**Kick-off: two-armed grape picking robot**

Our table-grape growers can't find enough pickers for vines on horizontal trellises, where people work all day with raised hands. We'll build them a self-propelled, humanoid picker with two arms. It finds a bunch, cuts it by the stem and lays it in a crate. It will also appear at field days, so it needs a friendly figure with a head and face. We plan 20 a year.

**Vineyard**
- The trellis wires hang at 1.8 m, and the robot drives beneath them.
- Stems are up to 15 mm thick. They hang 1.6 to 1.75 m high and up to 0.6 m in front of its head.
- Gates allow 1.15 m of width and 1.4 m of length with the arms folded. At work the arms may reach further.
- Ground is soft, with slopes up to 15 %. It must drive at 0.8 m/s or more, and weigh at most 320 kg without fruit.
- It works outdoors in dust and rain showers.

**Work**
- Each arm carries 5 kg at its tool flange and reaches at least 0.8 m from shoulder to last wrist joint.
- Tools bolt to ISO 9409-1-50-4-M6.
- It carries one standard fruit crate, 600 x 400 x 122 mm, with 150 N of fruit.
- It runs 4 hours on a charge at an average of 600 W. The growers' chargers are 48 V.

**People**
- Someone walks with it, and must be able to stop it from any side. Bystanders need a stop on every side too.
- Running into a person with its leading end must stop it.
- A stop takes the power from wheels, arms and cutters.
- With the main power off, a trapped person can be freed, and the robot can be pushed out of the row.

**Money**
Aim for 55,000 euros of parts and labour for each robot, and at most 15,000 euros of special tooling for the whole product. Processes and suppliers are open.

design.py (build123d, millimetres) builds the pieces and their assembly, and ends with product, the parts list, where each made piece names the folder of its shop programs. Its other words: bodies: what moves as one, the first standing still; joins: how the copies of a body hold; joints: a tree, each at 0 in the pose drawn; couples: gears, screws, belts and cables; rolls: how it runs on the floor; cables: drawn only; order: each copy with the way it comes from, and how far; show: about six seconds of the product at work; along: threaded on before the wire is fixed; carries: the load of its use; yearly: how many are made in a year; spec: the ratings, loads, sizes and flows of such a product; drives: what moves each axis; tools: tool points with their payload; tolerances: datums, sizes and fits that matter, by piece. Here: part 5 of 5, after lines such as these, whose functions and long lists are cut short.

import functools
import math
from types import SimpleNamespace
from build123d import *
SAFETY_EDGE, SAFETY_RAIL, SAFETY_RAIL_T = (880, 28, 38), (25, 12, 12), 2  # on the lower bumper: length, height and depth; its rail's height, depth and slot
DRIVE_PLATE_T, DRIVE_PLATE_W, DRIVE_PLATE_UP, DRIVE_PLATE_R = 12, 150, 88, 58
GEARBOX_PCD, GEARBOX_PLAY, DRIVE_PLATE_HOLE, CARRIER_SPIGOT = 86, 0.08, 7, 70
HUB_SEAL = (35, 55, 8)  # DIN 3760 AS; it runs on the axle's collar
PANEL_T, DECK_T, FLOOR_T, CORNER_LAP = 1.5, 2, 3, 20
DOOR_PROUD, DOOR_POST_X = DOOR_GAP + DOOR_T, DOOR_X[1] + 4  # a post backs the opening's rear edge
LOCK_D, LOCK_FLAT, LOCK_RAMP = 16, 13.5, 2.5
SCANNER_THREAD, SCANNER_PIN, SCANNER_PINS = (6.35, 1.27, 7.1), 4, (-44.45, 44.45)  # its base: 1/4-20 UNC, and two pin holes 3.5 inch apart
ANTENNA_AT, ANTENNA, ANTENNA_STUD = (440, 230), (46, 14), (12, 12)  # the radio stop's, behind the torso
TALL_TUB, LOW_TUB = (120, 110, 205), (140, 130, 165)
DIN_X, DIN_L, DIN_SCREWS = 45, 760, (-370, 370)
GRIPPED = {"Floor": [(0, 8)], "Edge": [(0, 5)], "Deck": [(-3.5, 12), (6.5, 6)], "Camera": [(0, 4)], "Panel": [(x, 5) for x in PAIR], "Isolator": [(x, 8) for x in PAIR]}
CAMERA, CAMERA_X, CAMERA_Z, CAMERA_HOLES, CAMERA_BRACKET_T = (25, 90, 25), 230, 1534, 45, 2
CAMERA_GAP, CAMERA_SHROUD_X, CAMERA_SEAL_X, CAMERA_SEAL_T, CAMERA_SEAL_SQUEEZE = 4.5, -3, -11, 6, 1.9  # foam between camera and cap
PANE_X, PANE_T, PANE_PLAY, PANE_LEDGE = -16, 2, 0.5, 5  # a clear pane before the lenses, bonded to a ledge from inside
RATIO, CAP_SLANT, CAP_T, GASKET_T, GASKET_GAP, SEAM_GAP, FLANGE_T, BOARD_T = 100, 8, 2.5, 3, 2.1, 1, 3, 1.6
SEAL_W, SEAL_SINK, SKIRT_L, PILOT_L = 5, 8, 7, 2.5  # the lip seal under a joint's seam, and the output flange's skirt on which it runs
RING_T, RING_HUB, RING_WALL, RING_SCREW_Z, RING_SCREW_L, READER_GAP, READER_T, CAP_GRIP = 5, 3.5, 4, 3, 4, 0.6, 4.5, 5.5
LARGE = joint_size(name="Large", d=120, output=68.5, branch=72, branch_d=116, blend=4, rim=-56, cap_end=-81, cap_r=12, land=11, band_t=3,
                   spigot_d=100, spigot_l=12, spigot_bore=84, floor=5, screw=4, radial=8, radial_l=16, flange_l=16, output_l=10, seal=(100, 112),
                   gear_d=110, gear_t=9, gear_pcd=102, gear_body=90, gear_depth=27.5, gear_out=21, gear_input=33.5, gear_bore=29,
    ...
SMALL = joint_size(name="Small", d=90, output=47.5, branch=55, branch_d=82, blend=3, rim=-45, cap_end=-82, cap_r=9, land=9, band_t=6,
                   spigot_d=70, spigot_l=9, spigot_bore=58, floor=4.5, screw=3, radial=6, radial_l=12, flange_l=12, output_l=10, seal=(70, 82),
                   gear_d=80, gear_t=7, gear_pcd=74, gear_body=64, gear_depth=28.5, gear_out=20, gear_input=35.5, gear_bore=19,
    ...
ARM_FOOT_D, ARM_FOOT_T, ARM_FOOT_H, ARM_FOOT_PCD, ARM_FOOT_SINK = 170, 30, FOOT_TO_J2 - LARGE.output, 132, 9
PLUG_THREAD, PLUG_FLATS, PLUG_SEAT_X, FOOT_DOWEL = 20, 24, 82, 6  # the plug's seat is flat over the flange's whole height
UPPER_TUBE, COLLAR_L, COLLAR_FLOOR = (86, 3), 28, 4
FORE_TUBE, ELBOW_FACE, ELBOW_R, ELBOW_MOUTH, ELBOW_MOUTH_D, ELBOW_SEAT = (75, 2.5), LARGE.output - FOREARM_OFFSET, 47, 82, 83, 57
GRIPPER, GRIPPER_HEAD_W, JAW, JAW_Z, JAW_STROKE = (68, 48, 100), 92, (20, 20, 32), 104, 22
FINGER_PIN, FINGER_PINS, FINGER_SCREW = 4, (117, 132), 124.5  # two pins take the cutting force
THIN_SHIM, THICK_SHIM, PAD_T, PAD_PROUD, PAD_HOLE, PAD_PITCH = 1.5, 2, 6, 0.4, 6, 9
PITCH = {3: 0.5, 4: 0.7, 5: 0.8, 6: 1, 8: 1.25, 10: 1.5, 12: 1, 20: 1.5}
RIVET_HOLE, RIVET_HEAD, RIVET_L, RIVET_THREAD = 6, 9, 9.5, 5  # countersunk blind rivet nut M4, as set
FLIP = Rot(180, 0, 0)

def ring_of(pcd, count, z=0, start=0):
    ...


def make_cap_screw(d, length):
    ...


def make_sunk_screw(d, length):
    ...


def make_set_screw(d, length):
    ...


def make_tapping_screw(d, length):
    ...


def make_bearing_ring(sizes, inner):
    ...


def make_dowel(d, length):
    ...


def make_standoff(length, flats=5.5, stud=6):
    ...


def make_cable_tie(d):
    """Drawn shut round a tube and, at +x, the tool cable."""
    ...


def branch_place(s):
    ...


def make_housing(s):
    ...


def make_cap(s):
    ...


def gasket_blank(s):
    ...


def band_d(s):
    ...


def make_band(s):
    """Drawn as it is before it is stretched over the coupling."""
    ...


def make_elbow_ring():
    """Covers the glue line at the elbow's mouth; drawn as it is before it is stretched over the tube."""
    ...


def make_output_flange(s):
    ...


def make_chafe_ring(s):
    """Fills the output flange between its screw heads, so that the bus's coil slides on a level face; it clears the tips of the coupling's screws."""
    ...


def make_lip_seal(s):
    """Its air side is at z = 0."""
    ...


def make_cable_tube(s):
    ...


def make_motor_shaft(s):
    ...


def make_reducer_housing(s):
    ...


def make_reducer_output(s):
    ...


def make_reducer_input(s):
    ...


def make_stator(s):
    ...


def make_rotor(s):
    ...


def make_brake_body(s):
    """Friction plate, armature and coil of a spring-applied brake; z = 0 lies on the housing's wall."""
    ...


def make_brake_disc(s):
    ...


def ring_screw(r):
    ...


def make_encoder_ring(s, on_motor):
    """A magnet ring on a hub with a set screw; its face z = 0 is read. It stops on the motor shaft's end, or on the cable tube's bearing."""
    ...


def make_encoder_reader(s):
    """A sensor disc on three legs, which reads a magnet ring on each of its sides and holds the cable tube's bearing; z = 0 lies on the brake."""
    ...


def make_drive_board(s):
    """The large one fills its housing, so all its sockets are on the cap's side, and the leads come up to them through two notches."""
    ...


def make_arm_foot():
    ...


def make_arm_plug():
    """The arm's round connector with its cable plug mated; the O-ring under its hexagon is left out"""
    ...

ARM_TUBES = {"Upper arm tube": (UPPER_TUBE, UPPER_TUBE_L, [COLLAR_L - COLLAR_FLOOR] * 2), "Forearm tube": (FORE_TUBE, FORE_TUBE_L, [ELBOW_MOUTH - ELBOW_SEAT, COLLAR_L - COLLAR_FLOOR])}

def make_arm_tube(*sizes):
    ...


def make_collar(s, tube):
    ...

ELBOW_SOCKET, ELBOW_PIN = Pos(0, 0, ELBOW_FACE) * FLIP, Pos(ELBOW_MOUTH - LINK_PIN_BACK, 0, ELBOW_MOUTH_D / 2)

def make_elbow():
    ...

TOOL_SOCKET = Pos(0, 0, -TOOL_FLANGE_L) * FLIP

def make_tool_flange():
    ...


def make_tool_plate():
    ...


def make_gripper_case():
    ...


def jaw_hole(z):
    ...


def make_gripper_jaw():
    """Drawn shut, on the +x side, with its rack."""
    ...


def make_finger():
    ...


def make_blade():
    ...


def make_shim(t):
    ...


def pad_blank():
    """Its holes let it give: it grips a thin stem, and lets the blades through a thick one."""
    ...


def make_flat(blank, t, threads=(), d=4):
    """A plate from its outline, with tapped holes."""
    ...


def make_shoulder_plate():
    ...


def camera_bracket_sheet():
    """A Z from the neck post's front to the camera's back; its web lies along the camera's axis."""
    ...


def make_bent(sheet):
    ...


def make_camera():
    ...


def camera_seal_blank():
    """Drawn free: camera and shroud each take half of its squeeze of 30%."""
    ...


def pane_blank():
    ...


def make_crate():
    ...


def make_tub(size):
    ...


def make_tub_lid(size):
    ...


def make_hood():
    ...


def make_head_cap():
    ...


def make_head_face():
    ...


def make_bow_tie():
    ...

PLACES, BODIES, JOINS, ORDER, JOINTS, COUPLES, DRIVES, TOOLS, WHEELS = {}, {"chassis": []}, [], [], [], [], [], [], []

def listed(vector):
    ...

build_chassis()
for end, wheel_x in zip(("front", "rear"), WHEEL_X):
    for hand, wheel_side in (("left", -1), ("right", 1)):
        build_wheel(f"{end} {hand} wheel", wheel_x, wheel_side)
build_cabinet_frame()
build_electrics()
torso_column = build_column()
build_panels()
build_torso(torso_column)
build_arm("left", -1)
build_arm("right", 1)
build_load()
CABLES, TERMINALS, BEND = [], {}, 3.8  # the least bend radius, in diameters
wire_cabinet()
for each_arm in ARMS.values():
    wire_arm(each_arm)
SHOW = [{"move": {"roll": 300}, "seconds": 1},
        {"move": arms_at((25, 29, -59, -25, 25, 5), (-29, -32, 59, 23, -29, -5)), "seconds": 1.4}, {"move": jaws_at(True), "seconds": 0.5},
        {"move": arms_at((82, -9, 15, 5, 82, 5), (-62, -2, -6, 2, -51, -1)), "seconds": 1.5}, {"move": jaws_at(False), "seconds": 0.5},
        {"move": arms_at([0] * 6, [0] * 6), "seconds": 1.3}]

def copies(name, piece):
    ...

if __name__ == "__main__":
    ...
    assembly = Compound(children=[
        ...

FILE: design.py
        *copies("Tapping screw 4.2x19", make_tapping_screw(4.2, 19)),  # Tapping screw 4.2x19
        *copies("Hood", make_hood()),  # Hood
        *copies("Camera bracket", make_bent(camera_bracket_sheet())),  # Camera bracket
        *copies("Depth camera", make_camera()),  # Depth camera
        *copies("Camera seal", make_flat(camera_seal_blank(), CAMERA_SEAL_T)),  # Camera seal
        *copies("Head cap", make_head_cap()),  # Head cap
        *copies("Camera pane", make_flat(pane_blank(), PANE_T)),  # Camera pane
        *copies("Face", make_head_face()),  # Face
        *copies("Bow tie", make_bow_tie()),  # Bow tie
        *copies("Large reducer", make_reducer_housing(LARGE)),  # Large reducer
        *copies("Large reducer output", make_reducer_output(LARGE)),  # Large reducer output
        *copies("Large reducer input", make_reducer_input(LARGE)),  # Large reducer input
        *copies("Large motor shaft", make_motor_shaft(LARGE)),  # Large motor shaft
        *copies("Screw M3x20, 12.9, thread lock", make_cap_screw(3, 20)),  # Screw M3x20, 12.9, thread lock
        *copies("Large motor rotor", make_rotor(LARGE)),  # Large motor rotor
        *copies("Large output flange", make_output_flange(LARGE)),  # Large output flange
        *copies("Large chafe ring", make_chafe_ring(LARGE)),  # Large chafe ring
        *copies("Large cable tube", make_cable_tube(LARGE)),  # Large cable tube
        *copies("Large housing", make_housing(LARGE)),  # Large housing
        *copies("Large bearing outer ring", make_bearing_ring(LARGE.bearing, False)),  # Large bearing outer ring
        *copies("Large bearing inner ring", make_bearing_ring(LARGE.bearing, True)),  # Large bearing inner ring
        *copies("Large motor stator", make_stator(LARGE)),  # Large motor stator
        *copies("Large lip seal", make_lip_seal(LARGE)),  # Large lip seal
        *copies("Screw M4x16, 12.9, thread lock", make_cap_screw(4, 16)),  # Screw M4x16, 12.9, thread lock
        *copies("Screw M4x10, 12.9, thread lock", make_cap_screw(4, 10)),  # Screw M4x10, 12.9, thread lock
        *copies("Large brake", make_brake_body(LARGE)),  # Large brake
        *copies("Large brake disc", make_brake_disc(LARGE)),  # Large brake disc
        *copies("Large motor encoder ring", make_encoder_ring(LARGE, True)),  # Large motor encoder ring
        *copies("Set screw M3x4, thread lock", make_set_screw(3, RING_SCREW_L)),  # Set screw M3x4, thread lock
        *copies("Large encoder reader", make_encoder_reader(LARGE)),  # Large encoder reader
        *copies("Large tube bearing outer ring", make_bearing_ring(LARGE.tube_bearing, False)),  # Large tube bearing outer ring
        *copies("Large tube bearing inner ring", make_bearing_ring(LARGE.tube_bearing, True)),  # Large tube bearing inner ring
        *copies("Screw M3x30, 12.9, thread lock", make_cap_screw(3, 30)),  # Screw M3x30, 12.9, thread lock
        *copies("Large output encoder ring", make_encoder_ring(LARGE, False)),  # Large output encoder ring
        *copies("Standoff M3x30", make_standoff(30)),  # Standoff M3x30
        *copies("Large drive board", make_drive_board(LARGE)),  # Large drive board
        *copies("Standoff M3x35", make_standoff(35)),  # Standoff M3x35
        *copies("Large gasket", make_flat(gasket_blank(LARGE), GASKET_T)),  # Large gasket
        *copies("Large cap", make_cap(LARGE)),  # Large cap
        *copies("Screw M3x10, thread lock", make_cap_screw(3, 10)),  # Screw M3x10, thread lock
        *copies("Small reducer", make_reducer_housing(SMALL)),  # Small reducer
        *copies("Small reducer output", make_reducer_output(SMALL)),  # Small reducer output
        *copies("Small reducer input", make_reducer_input(SMALL)),  # Small reducer input
        *copies("Small motor shaft", make_motor_shaft(SMALL)),  # Small motor shaft
        *copies("Screw M3x16, 12.9, thread lock", make_cap_screw(3, 16)),  # Screw M3x16, 12.9, thread lock
        *copies("Small motor rotor", make_rotor(SMALL)),  # Small motor rotor
        *copies("Small output flange", make_output_flange(SMALL)),  # Small output flange
        *copies("Small chafe ring", make_chafe_ring(SMALL)),  # Small chafe ring
        *copies("Small cable tube", make_cable_tube(SMALL)),  # Small cable tube
        *copies("Small housing", make_housing(SMALL)),  # Small housing
        *copies("Small bearing outer ring", make_bearing_ring(SMALL.bearing, False)),  # Small bearing outer ring
        *copies("Small bearing inner ring", make_bearing_ring(SMALL.bearing, True)),  # Small bearing inner ring
        *copies("Small motor stator", make_stator(SMALL)),  # Small motor stator
        *copies("Small lip seal", make_lip_seal(SMALL)),  # Small lip seal
        *copies("Screw M3x12, 12.9, thread lock", make_cap_screw(3, 12)),  # Screw M3x12, 12.9, thread lock
        *copies("Screw M3x10, 12.9, thread lock", make_cap_screw(3, 10)),  # Screw M3x10, 12.9, thread lock
        *copies("Small brake", make_brake_body(SMALL)),  # Small brake
        *copies("Small brake disc", make_brake_disc(SMALL)),  # Small brake disc
        *copies("Small motor encoder ring", make_encoder_ring(SMALL, True)),  # Small motor encoder ring
        *copies("Small encoder reader", make_encoder_reader(SMALL)),  # Small encoder reader
        *copies("Small tube bearing outer ring", make_bearing_ring(SMALL.tube_bearing, False)),  # Small tube bearing outer ring
        *copies("Small tube bearing inner ring", make_bearing_ring(SMALL.tube_bearing, True)),  # Small tube bearing inner ring
        *copies("Screw M3x25, 12.9, thread lock", make_cap_screw(3, 25)),  # Screw M3x25, 12.9, thread lock
        *copies("Small output encoder ring", make_encoder_ring(SMALL, False)),  # Small output encoder ring
        *copies("Standoff M3x8", make_standoff(8)),  # Standoff M3x8
        *copies("Small drive board", make_drive_board(SMALL)),  # Small drive board
        *copies("Standoff M3x10", make_standoff(10)),  # Standoff M3x10
        *copies("Small gasket", make_flat(gasket_blank(SMALL), GASKET_T)),  # Small gasket
        *copies("Small cap", make_cap(SMALL)),  # Small cap
        *copies("Shoulder plate", make_shoulder_plate()),  # Shoulder plate
        *copies("Screw M8x20, 10.9, thread lock", make_cap_screw(8, 20)),  # Screw M8x20, 10.9, thread lock
        *copies("Dowel 6x20", make_dowel(6, 20)),  # Dowel 6x20
        *copies("Arm foot", make_arm_foot()),  # Arm foot
        *copies("Screw M8x35, 10.9, thread lock", make_cap_screw(8, 35)),  # Screw M8x35, 10.9, thread lock
        *copies("Arm plug", make_arm_plug()),  # Arm plug
        *copies("Upper arm tube", make_arm_tube(*ARM_TUBES["Upper arm tube"])),  # Upper arm tube
        *copies("Upper arm collar", make_collar(LARGE, UPPER_TUBE)),  # Upper arm collar
        *copies("Dowel 4x8", make_dowel(4, 8)),  # Dowel 4x8
        *copies("Sunk screw M4x16, 10.9, thread lock", make_sunk_screw(4, 16)),  # Sunk screw M4x16, 10.9, thread lock
        *copies("Large band", make_band(LARGE)),  # Large band
        *copies("Elbow", make_elbow()),  # Elbow
        *copies("Forearm tube", make_arm_tube(*ARM_TUBES["Forearm tube"])),  # Forearm tube
        *copies("Elbow ring", make_elbow_ring()),  # Elbow ring
        *copies("Wrist collar", make_collar(SMALL, FORE_TUBE)),  # Wrist collar
        *copies("Sunk screw M3x12, 10.9, thread lock", make_sunk_screw(3, 12)),  # Sunk screw M3x12, 10.9, thread lock
        *copies("Small band", make_band(SMALL)),  # Small band
        *copies("Tool flange", make_tool_flange()),  # Tool flange
        *copies("Dowel 6x12", make_dowel(6, 12)),  # Dowel 6x12
        *copies("Tool plate", make_tool_plate()),  # Tool plate
        *copies("Screw M6x14, thread lock", make_cap_screw(6, 14)),  # Screw M6x14, thread lock
        *copies("Gripper", make_gripper_case()),  # Gripper
        *copies("Gripper jaw", make_gripper_jaw()),  # Gripper jaw
        *copies("Gripper counter jaw", make_gripper_jaw()),  # Gripper counter jaw
        *copies("Screw M4x16, thread lock", make_cap_screw(4, 16)),  # Screw M4x16, thread lock
        *copies("Dowel 4x16", make_dowel(4, 16)),  # Dowel 4x16
        *copies("Finger", make_finger()),  # Finger
        *copies("Pad", make_flat(pad_blank(), PAD_T)),  # Pad
        *copies("Blade", make_blade()),  # Blade
        *copies("Thick shim", make_shim(THICK_SHIM)),  # Thick shim
        *copies("Thin shim", make_shim(THIN_SHIM)),  # Thin shim
        *copies("Upper arm tie", make_cable_tie(UPPER_TUBE[0])),  # Upper arm tie
        *copies("Forearm tie", make_cable_tie(FORE_TUBE[0])),  # Forearm tie
        *copies("Wrist tie", make_cable_tie(band_d(SMALL))),  # Wrist tie
        *copies("Crate", make_crate()),  # Crate
        *copies("Tall tub", make_tub(TALL_TUB)),  # Tall tub
        *copies("Tall tub lid", make_tub_lid(TALL_TUB)),  # Tall tub lid
        *copies("Low tub", make_tub(LOW_TUB)),  # Low tub
        *copies("Low tub lid", make_tub_lid(LOW_TUB)),  # Low tub lid
    ])


ORANGE, GREY, BLACK = "#d9700f paint", "#a3aab2 paint", "black paint"
STEEL, SHEET, ALUMINIUM = "mild steel S235", "steel DC01", "aluminium 6061-T6"


def made(material, finish, *names, **more):
    return {name: {"folder": name.lower().replace(" ", "_"), "material": material, "finish": finish, **more} for name in names}


def bought(what, material, finish, grams, **more):
    return {"bought": what, "material": material, "finish": finish, "grams": grams, **more}


def threads(d, places, depth, male=False, pitch=None):
    return [{"male": male, "d": d, "pitch": pitch or PITCH[d], "from": listed(p.position), "to": listed((p * Pos(0, 0, -depth)).position)} for p in places]


def joint_pieces(s, gear, motor, bearings, brake, grams):
    size, encoder = s.name + " ", f"dual magnetic ring encoder {s.brake_d} mm with screwed hubs and a bearing seat, both rings absolute, 17 bit on the motor and 19 bit on the output, SPI, 3.3 V"
    return {
        **made("aluminium A356", ORANGE, size + "housing"), **made(ALUMINIUM, "dark grey anodised", size + "output flange"), **made(ALUMINIUM, "aluminium", size + "cable tube"),
        **made("steel C45", "bright steel", size + "motor shaft"),
        **made("FR4", "green plastic", size + "drive board"), **made("rubber EPDM", "black rubber", size + "band"), **made("PA12", "#17181c plastic", size + "cap", size + "chafe ring"),
        **made("foam", "black rubber", size + "gasket"),  # closed cells, squeezed by 30%
        size + "reducer": bought(gear, "alloy steel", "grey steel", grams[0]),
        size + "reducer output": bought(gear, "bearing steel", "bright steel", grams[1], threads=threads(s.screw, ring_of(s.out_pcd, 12, s.gear_out), 7)),
        size + "reducer input": bought(gear, "alloy steel", "bright steel", grams[2], threads=threads(3, [p * FLIP for p in ring_of(s.in_pcd, 6, -s.gear_input)], 5.2)),
        size + "motor stator": bought(motor, "electrical steel and copper", "copper", grams[3]), size + "motor rotor": bought(motor, "steel and magnets", "nickel", grams[4]),
        **{f"{size}{use} {ring} ring": bought("thin-section ball bearing {}, {} x {} x {}, shielded".format(number, *sizes), "bearing steel", "bright steel", round(share * mass, 1))
           for use, sizes, (number, mass) in zip(("bearing", "tube bearing"), (s.bearing, s.tube_bearing), bearings) for ring, share in (("outer", 0.6), ("inner", 0.4))},
        size + "lip seal": bought("radial shaft seal {} x {} x {}, thin section, NBR".format(*s.seal, SEAL_W), "rubber NBR", "black rubber", grams[7]),
        size + "brake": bought(brake, "steel", "zinc steel", grams[5]), size + "brake disc": bought(brake, "steel with linings", "blackened steel", grams[6]),
        size + "encoder reader": bought(encoder, "aluminium and FR4", "blue anodised", grams[8]),
        **{size + name + " encoder ring": bought(encoder, "aluminium and bonded ferrite", "black anodised", grams[9], threads=threads(3, [ring_screw(seat[0] / 2 + RING_WALL)], RING_WALL))
           for name, seat in (("motor", s.bearing), ("output", s.tube_bearing))},
    }


def coupling_fits():
    """Socket and spigot are a close location fit, so that the radial screws can take up its play."""
    band = lambda s, place, size: {"features": [{"at": listed((place * Pos(s.spigot_d / 2, 0, s.land / 2)).position), "size": size}]}
    sockets = {"Arm foot": (LARGE, Pos(0, 0, ARM_FOOT_H)), "Large housing": (LARGE, branch_place(LARGE)), "Elbow": (LARGE, ELBOW_SOCKET),
               "Small housing": (SMALL, branch_place(SMALL)), "Tool flange": (SMALL, TOOL_SOCKET)}
    spigots = {"Large output flange": LARGE, "Upper arm collar": LARGE, "Small output flange": SMALL, "Wrist collar": SMALL}
    return {**{name: band(s, place * FLIP, "JS6") for name, (s, place) in sockets.items()}, **{name: band(s, Pos(), "js6") for name, s in spigots.items()}}


def fastener(name):
    kind, size = name.partition(",")[0].rsplit(" ", 1)
    if kind == "Standoff":
        length = int(size[3:])
        return bought(f"male-female hexagon standoff M3 x {length} + 6, 5.5 across flats, brass", "brass", "brass", round(0.22 * length, 1),
                      threads=threads(3, [Pos(0, 0, -0.75)], 5.25, True) + threads(3, [Pos(0, 0, length)], 6))
    return {"bought": f"{STANDARDS[kind]} {size}", **({"finish": "stainless steel"} if kind in ("Screw", "Button screw") and ".9" not in name else {})}


STANDARDS = {"Screw": "ISO4762", "Sunk screw": "ISO10642", "Set screw": "ISO4026", "Button screw": "ISO7380", "Tapping screw": "TAPPING", "Bolt": "ISO4017", "Nut": "ISO10511", "Clinch nut": "CLINCH", "Dowel": "ISO2338", "Standoff": ""}
GEAR_MOTOR = "brushless servo gear motor 48 V 400 W, planetary gearbox 50 to 1, 50 N m, hollow shaft 20, encoder, brake 1.5 N m 48 V 10 W with a latching hand release and its switch, IP65"
WHEEL, HINGE, LOCK = "wheel 13 x 5.00-6, pneumatic lug tyre on a steel rim, 4 holes on 100", "surface hinge for sheet doors, 40 long, plain holes 3.4, steel", "cam lock 16 x 16, cranked cam 30 with ramps, with two keys on a ring"
SCANNER, STOP = "laser scanner, 16 lines, 103 x 72, 12 V 8 W, Ethernet", "emergency stop button 22 mm, 40 mm head, twist release, 2 NC"
ISOLATOR, ELECTRIC_GRIPPER = "DC load-break switch for a 22 mm hole, 60 V 100 A", "electric parallel gripper, servo motor with encoder, rack and pinion, 24 V 2 A, stroke 44, 300 N at each jaw, RS-485, with a knob that opens the jaws by hand"
RELEASE = "selector switch 22 mm, three positions, springs back to the middle, 2 NO, 60 V DC 2 A"
RADIO_ANTENNA = "puck antenna 868 MHz, 46 across, with M12 stud, nut and gasket, IP67"
RAIL_NAMES = {"Main fuse": ("fuse holder with fuse 80 V 100 A", 160), "Contactor": ("DC contactor 48 V 150 A with precharge and mirror contact, coil 24 V", 450),
              "Safety relay": ("safety relay 24 V, four two-channel stop inputs, one for a safety edge of 8k2, two outputs, feedback loop", 300),
              "Radio stop receiver": ("radio emergency stop receiver 868 MHz, 24 V, two safety contacts that open when the link is lost, sold with the handset that the operator wears", 180),
              "Release supply": ("buffered DC supply 48 V 1 A with its own 20 Wh battery, charger and protection", 650),
              "Converter 24 V": ("DC converter 48 V to 24 V 5 A", 500), "Converter 12 V": ("DC converter 48 V to 12 V 5 A", 400), "Tool converter": ("DC converter 48 V to 24 V 5 A, slim", 400),
              "Terminal block": ("two-pole distribution block 125 A, with three fuses of 10 A", 220), "Switched block": ("two-pole distribution block 125 A, with seven fuses of 10 to 40 A", 300),
              "Network switch": ("Ethernet switch, 5 ports, 24 V", 250), "Gripper board": ("STM32 controller board with RS-485 in a rail case, 24 V", 150),
              "Chassis board": ("STM32 controller board with RS-485 in a rail case, 24 V, four ports, with a 48 V brake release line wired through to each", 150)}

product = {
    "name": "Grape harvesting dual-arm mobile robot",
    "yearly": 20,
    "pieces": {
        **made(STEEL, BLACK, "Side rail", "Top rail", "Lower bumper", "Upper bumper", "Middle cross tube", "Rear cross tube", "Axle tie", "Column bearer", "Drive plate", "Rail sleeve", "Column sleeve"),
        **made(STEEL, GREY, "Sill tube", "Eave tube", "Front post", "Door post", "Rear post", "Front spar", "Floor spar", "Tail spar", "Deck spar",
               "Scanner spar", "Deck bearer", "Seam bearer", "Spar sleeve", "Column", "Shoulder beam", "Neck post", "Column foot", "Beam end"),
        **made(SHEET, GREY, "Left panel", "Right panel", "Front panel", "Rear panel", "Front deck", "Rear deck", "Battery strap", "Crate stop"),
        **made(SHEET, "#4b524f paint", "Console"),
        **made("aluminium 5052-H32", "aluminium", "Floor", "Battery tray", "Scanner bracket", "Camera bracket"), **made("aluminium 5052-H32", GREY, "Door"),
        **made("steel C45", "zinc steel", "Axle", "Wheel hub", "Hub washer"),
        **made(ALUMINIUM, "black anodised", "Hub carrier", "Arm foot", "Upper arm collar", "Tool flange"),
        **made(ALUMINIUM, "aluminium", "Shoulder plate", "Tool plate"), **made(ALUMINIUM, "dark grey anodised", "Finger"),
        **made(ALUMINIUM, ORANGE, "Upper arm tube", "Forearm tube", "Wrist collar"), **made("aluminium A356", ORANGE, "Elbow"),
        **made("PA12", "#c9600f paint", "Waist", "Chest shell", "Back shell", "Hood"), **made("PA12", "#17181c paint", "Head cap", "Bow tie"), **made("PA12", "#d6c7ab paint", "Face"),
        **made("acrylic", "clear", "Camera pane"),
        **made("stainless steel 420", "stainless steel", "Blade"), **made("stainless steel 304", "stainless steel", "Thick shim", "Thin shim"),
        **made("rubber EPDM", "black rubber", "Pad", "Elbow ring"), **made("foam", "black rubber", "Battery pad", "Camera seal", "Door seal"),
        **joint_pieces(LARGE, "strain wave reducer, high-torque hollow unit 25, 100 to 1, 87 N m rated, 140 average, 204 peak, bore 29, flange 110, crossed roller output bearing",
                       "frameless torque motor 85 x 23, bore 51, 2.4 N m, 48 V", (("6706 C3", 7), (6704, 6)), "spring-applied brake 2 N m, 48 V 8 W, bore 30, 70 x 16",
                       (1250, 420, 200, 461, 191, 300, 35, 14, 36, 10)),
        **joint_pieces(SMALL, "strain wave reducer, hollow unit 17, 100 to 1, 24 N m, bore 19, flange 80, crossed roller output bearing",
                       "frameless torque motor 60 x 10, bore 33, 0.5 N m, 48 V", (("6704 C3", 6), (6702, 3.5)), "spring-applied brake 0.5 N m, 48 V 5 W, bore 20, 52 x 13",
                       (560, 200, 110, 138, 54, 130, 18, 10, 20, 6)),
        **{f"Axle bearing {ring} ring": bought("ball bearing 6205-2RS, 25 x 52 x 15, sealed on both sides and greased for life", "bearing steel", "bright steel", grams)
           for ring, grams in (("outer", 85), ("inner", 45))},
        "Hub seal": bought("radial shaft seal DIN 3760 AS {} x {} x {}, with dust lip, NBR".format(*HUB_SEAL), "rubber NBR", "black rubber", 16),
        "Safety edge rail": bought(f"carrier rail 25 x 12 x {SAFETY_EDGE[0]} for a safety edge, drilled", "aluminium", "black anodised", 255),
        "Safety edge": bought(f"pressure-sensitive safety edge 28 x 38 x {SAFETY_EDGE[0]}, 8k2 end resistor, rear lead, IP67", "rubber EPDM", "black rubber", 420),
        "Circlip": bought("shaft circlip DIN 471 25 x 1.2, groove 23.9 x 1.3", "spring steel", "blackened spring steel", 1.8, flexible=True),
        "Stub key": bought("parallel key DIN 6885 A 6 x 6 x 32", "steel C45", "bright steel", 9), "Hub key": bought("parallel key DIN 6885 A 8 x 7 x 25", "steel C45", "bright steel", 10),
        "Wheel gear motor": bought(GEAR_MOTOR, "aluminium and steel", BLACK, 5200, threads=threads(6, ring_of(GEARBOX_PCD, 4, -DRIVE_PLATE_T, 45), 14)),
        "Wheel gear motor output": bought(GEAR_MOTOR, "alloy steel", "bright steel", 200), "Brake lever": bought(GEAR_MOTOR, "steel", "zinc steel", 85),
        "Rim": bought(WHEEL, "steel", "#202327 paint", 1700), "Tyre": bought(WHEEL, "rubber", "black rubber", 2600),
        **{name + " grommet": bought(f"cable entry grommet with strain relief for a 25 mm hole, {t} mm panel, grips {' and '.join(str(d) for _, d in GRIPPED[name])} mm", "rubber", "black rubber", 4)
           for name, t in (("Floor", FLOOR_T), ("Edge", FLOOR_T), ("Panel", PANEL_T), ("Isolator", PANEL_T), ("Deck", DECK_T), ("Camera", DECK_T))},
        **{name + " sealant": bought("polyurethane joint sealant, from a cartridge", "polyurethane rubber", "dark grey rubber", grams) for name, grams in (("Floor", 14), ("Console", 16), ("Deck", 25))},
        "Filter louvre": bought("louvred rain cover with a G3 filter mat for a 120 mm fan, IP54", "ABS", "light grey plastic", 60),
        "Hinge spacer": bought(f"aluminium round spacer M3 x {DOOR_PROUD}, plain, outside 6", "aluminium", "aluminium", 0.5),
        "Hole plug": bought("closed sealing plug for a 12 mm hole, flat head 15.5, 1.5 mm panel", "rubber", "black rubber", 0.7),
        "Diamond pin": bought("diamond locating pin, head 4 g6 x 5, shank 4 p6 x 3", "stainless steel", "stainless steel", 0.6),
        "Scanner screw": bought("socket cap screw 1/4-20 UNC x 3/8, with thread lock", "stainless steel", "stainless steel", 5,
                                threads=threads(SCANNER_THREAD[0], [Pos()], 9.5, True, SCANNER_THREAD[1])),
        **{name: bought("cable tie 4.8 x 370, nylon, 220 N", "pa66", "black plastic", 2.5, flexible=True) for name in ("Upper arm tie", "Forearm tie", "Wrist tie")},
        "Rivet nut M4": bought("blind rivet nut M4, countersunk head, knurled, sheet 1.5-3.5, steel", "steel", "zinc steel", 1.4, threads=threads(4, [Pos(0, 0, RIVET_THREAD - RIVET_L)], RIVET_THREAD)),
        "Battery": bought("lithium iron phosphate battery 48 V 80 Ah, 100 A, 250 x 460 x 200, with management board, protection, thermistor and charging socket", "steel case", "blue paint", 38000),
        "Wheel driver": bought("servo driver 48 V 20 A, RS-485, brake output and a brake release input that is wired through to it", "aluminium", "black anodised", 400),
        "Arm controller": bought("robot arm controller 48 V 40 A (80 A peak) with brake chopper, Ethernet and CAN, and a brake release input that is wired through to the arm", "steel case", "white paint", 1600),
        "Computer": bought("embedded computer, 4 cores, 128 graphics cores, 12 V 20 W", "aluminium", "black anodised", 450),
        "Mounting rail": bought(f"DIN rail EN 60715 35 x 7.5 x {DIN_L}", "steel", "zinc steel", 255),
        **{name: bought(what + ", with its clip for a 35 mm rail", "PA6", "light grey plastic", grams) for name, (what, grams) in RAIL_NAMES.items()},
        "Fan": bought("axial fan 120 x 120 x 25, 24 V 4 W, 135 m3/h", "pbt", "black plastic", 170), "Fan guard": bought("finger guard for a 120 mm fan", "steel", "nickel", 45),

        "Hinge fixed leaf": bought(HINGE, "steel", GREY, 9.7), "Hinge moving leaf": bought(HINGE, "steel", GREY, 7.6),
        "Lock barrel": bought(LOCK, "zinc", "chrome", 12, threads=threads(LOCK_D, [Pos()], 16, True, 1)), "Lock plug": bought(LOCK, "zinc", "chrome", 22),
        "Lock cam": bought(LOCK, "steel", "zinc steel", 9),
        "Lock nut": bought(LOCK, "steel", "zinc steel", 2, threads=threads(LOCK_D, [FLIP], 2.5, pitch=1)),
        "Scanner": bought(SCANNER, "aluminium", "aluminium", 790, threads=threads(SCANNER_THREAD[0], [FLIP], SCANNER_THREAD[2], pitch=SCANNER_THREAD[1])), "Scanner window": bought(SCANNER, "PC", "#10264a plastic", 40),
        "Depth camera": bought("stereo depth camera 90 x 25 x 25, 69 x 42 degrees, USB 5 V", "aluminium", "dark grey paint", 72,
                               threads=threads(3, [Pos(CAMERA[0] / 2, y, 0) * Rot(0, 90, 0) for y in (-CAMERA_HOLES / 2, CAMERA_HOLES / 2)], 5)),
        "Touch screen": bought("panel touch screen 10 inch, 12 V 6 W", "ABS and glass", "black plastic", 700),
        **{name + part: bought(what, "PA6", finish, grams, **more) for name, what in (("Stop button", STOP), ("Isolator", ISOLATOR), ("Release switch", RELEASE)) for part, finish, grams, more in (
            ("", "black plastic", 14, {"threads": threads(22, [Pos(0, 0, -0.5)], 12.5, True, 1.5)}), (" nut", "grey plastic", 4, {"threads": threads(22, [Pos(0, 0, -2)], 6, pitch=1.5)}),
            (" contacts", "grey plastic", 110 if name == "Isolator" else 28, {}))},
        "Stop button head": bought(STOP, "PA6", "red plastic", 14),
        "Antenna": bought(RADIO_ANTENNA, "ASA and brass", "black plastic", 40, threads=threads(ANTENNA_STUD[0], [Pos()], ANTENNA_STUD[1], True)),
        "Antenna nut": bought(RADIO_ANTENNA, "brass", "nickel", 5, threads=threads(ANTENNA_STUD[0], [FLIP], 4)),
        "Arm plug": bought("circular connector M20 with O-ring and cable plug, keyed, 2 x 50 A and 4 signal pins, IP67", "brass", "nickel", 90, threads=threads(PLUG_THREAD, [Pos()], 10, True)),
        "Gripper": bought(ELECTRIC_GRIPPER, "aluminium", "#4a4f4c paint", 700),
        **{name: bought(ELECTRIC_GRIPPER, "steel", "blackened steel", 70, threads=threads(4, [jaw_hole(FINGER_SCREW)], JAW[1]))
           for name in ("Gripper jaw", "Gripper counter jaw")},
        "Crate": bought("slotted fruit crate 600 x 400 x 122", "PP", "white plastic", 1300),
        **{f"{size} tub": bought(f"fruit tub {w} x {d} x {h}", "PP", "#2a66c2 plastic", 120, prop=True) for size, (w, d, h) in (("Tall", TALL_TUB), ("Low", LOW_TUB))},
        **{f"{size} tub lid": bought(f"lid for a fruit tub {w} x {d}", "PP", "white plastic", 30, prop=True) for size, (w, d, h) in (("Tall", TALL_TUB), ("Low", LOW_TUB))},
        **{name: fastener(name) for name in PLACES if name.partition(",")[0].rsplit(" ", 1)[0] in STANDARDS},
    },
    "bodies": BODIES,
    "joins": JOINS,
    "tolerances": coupling_fits(),
    "joints": JOINTS,
    "couples": COUPLES,
    "drives": DRIVES,
    "tools": TOOLS,
    "rolls": {"along": [-1, 0, 0], "wheels": WHEELS},
    # Supply rails
    #   48 V, 100 A: battery, main fuse, isolator, terminal block (16 mm2); it feeds the first contactor and, by 10 A fuses, the 24 V and 12 V converters and the release supply.
    #   48 V switched, 100 A: two contactors in series, switched block; it feeds the four wheel drivers by 20 A fuses, the two arm controllers by 40 A fuses (6 mm2)
    #     and the tool converter by a 10 A fuse.
    #   24 V switched, 5 A: tool converter; gripper board with both grippers.
    #   48 V release, 1 A: release supply, which bridges the isolator and a flat battery from its own cells; the six brakes and drive boards of one arm (0.9 A), or the four wheel brakes (0.8 A).
    #   24 V, 5 A: converter; safety relay, radio stop receiver, both contactor coils, network switch, chassis board, fan.
    #   12 V, 5 A: converter; computer, touch screen, scanner. The computer's USB gives the camera 5 V, 1 A.
    #   12 V and 3.3 V in each joint: from the switched 48 V or the release, on its own drive board; gate drivers, controller and encoders.
    # Loads and inputs
    #   Joint motors (at rated load and speed 8 A large and 2.8 A small from the 48 V, at peak 19 and 6.3): the joint's drive board, J3, yellow lead. Brakes: J4. Encoders: J5.
    #     Both encoder rings are absolute, so the board knows the rotor's angle at switch-on, and has its torque up before the brake lifts.
    #   Drive boards: 48 V and CAN from the arm controller, by the arm cable and plug, then from board to board through the hollow shafts.
    #     To the elbow 33 A rated, and 77 A for the moment of a start, on 6 mm2 and XT60 plugs; the wrist's 9 A (19 A) leave the elbow's board by a 15 A fuse, on 1.5 mm2 and XT30 plugs.
    #     Cores and signal lead are torsion cable, extra-fine strands in ETFE, rated for +-360 degrees a metre, with a shrunk boot at each plug.
    #     They cross J1 to J5 loose and untied, through the cable tube and a heat-set coil, and are plugged in untwisted at the middle of each joint's range.
    #   Wheel motors with encoder and brake (20 A): one wheel driver each, by a hybrid cable through the floor; RS-485 from the chassis board.
    #   Grippers (24 V, 2 A, RS-485): gripper board, by the tool cable outside each arm.
    #   Scanner: Ethernet to the network switch. Camera and touch screen: the computer. Fan: the 24 V converter.
    #   Five stop buttons, those of the front and the door's side in series with others, and the radio stop (two channels each) and the bumper's safety edge: the safety relay, which drops both contactors and reads
    #     their mirror contacts before it resets. Wheels, arms and cutters lose power, and the brakes close; the chassis board reports it to the computer.
    #   Release switch: held to the left or right, it puts the release supply on the fourth core of that arm's signal lead, through its controller.
    #     Each drive board then lifts its brake, whatever its program does, and shorts its motor, so that the arm can be pushed aside and sinks only slowly.
    #   Wheel brakes: each has a lever, within reach under the bumper or the tail; its switch keeps the wheel's driver off while it is latched.
    #     The console's outer release switch, held either way, lifts all four from the release supply, through the chassis board and the drivers; let go, they close.
    "cables": CABLES,
    "order": ORDER,
    "show": SHOW,
    "carries": [{"on": ["Crate-1"], "newtons": 150}],
    "spec": {"grams": 288000, "volts": 48, "watts": 600, "run_hours": 4, "use": "outdoor", "mates": [["Tool flange-1", "PCD 50"]]},
}
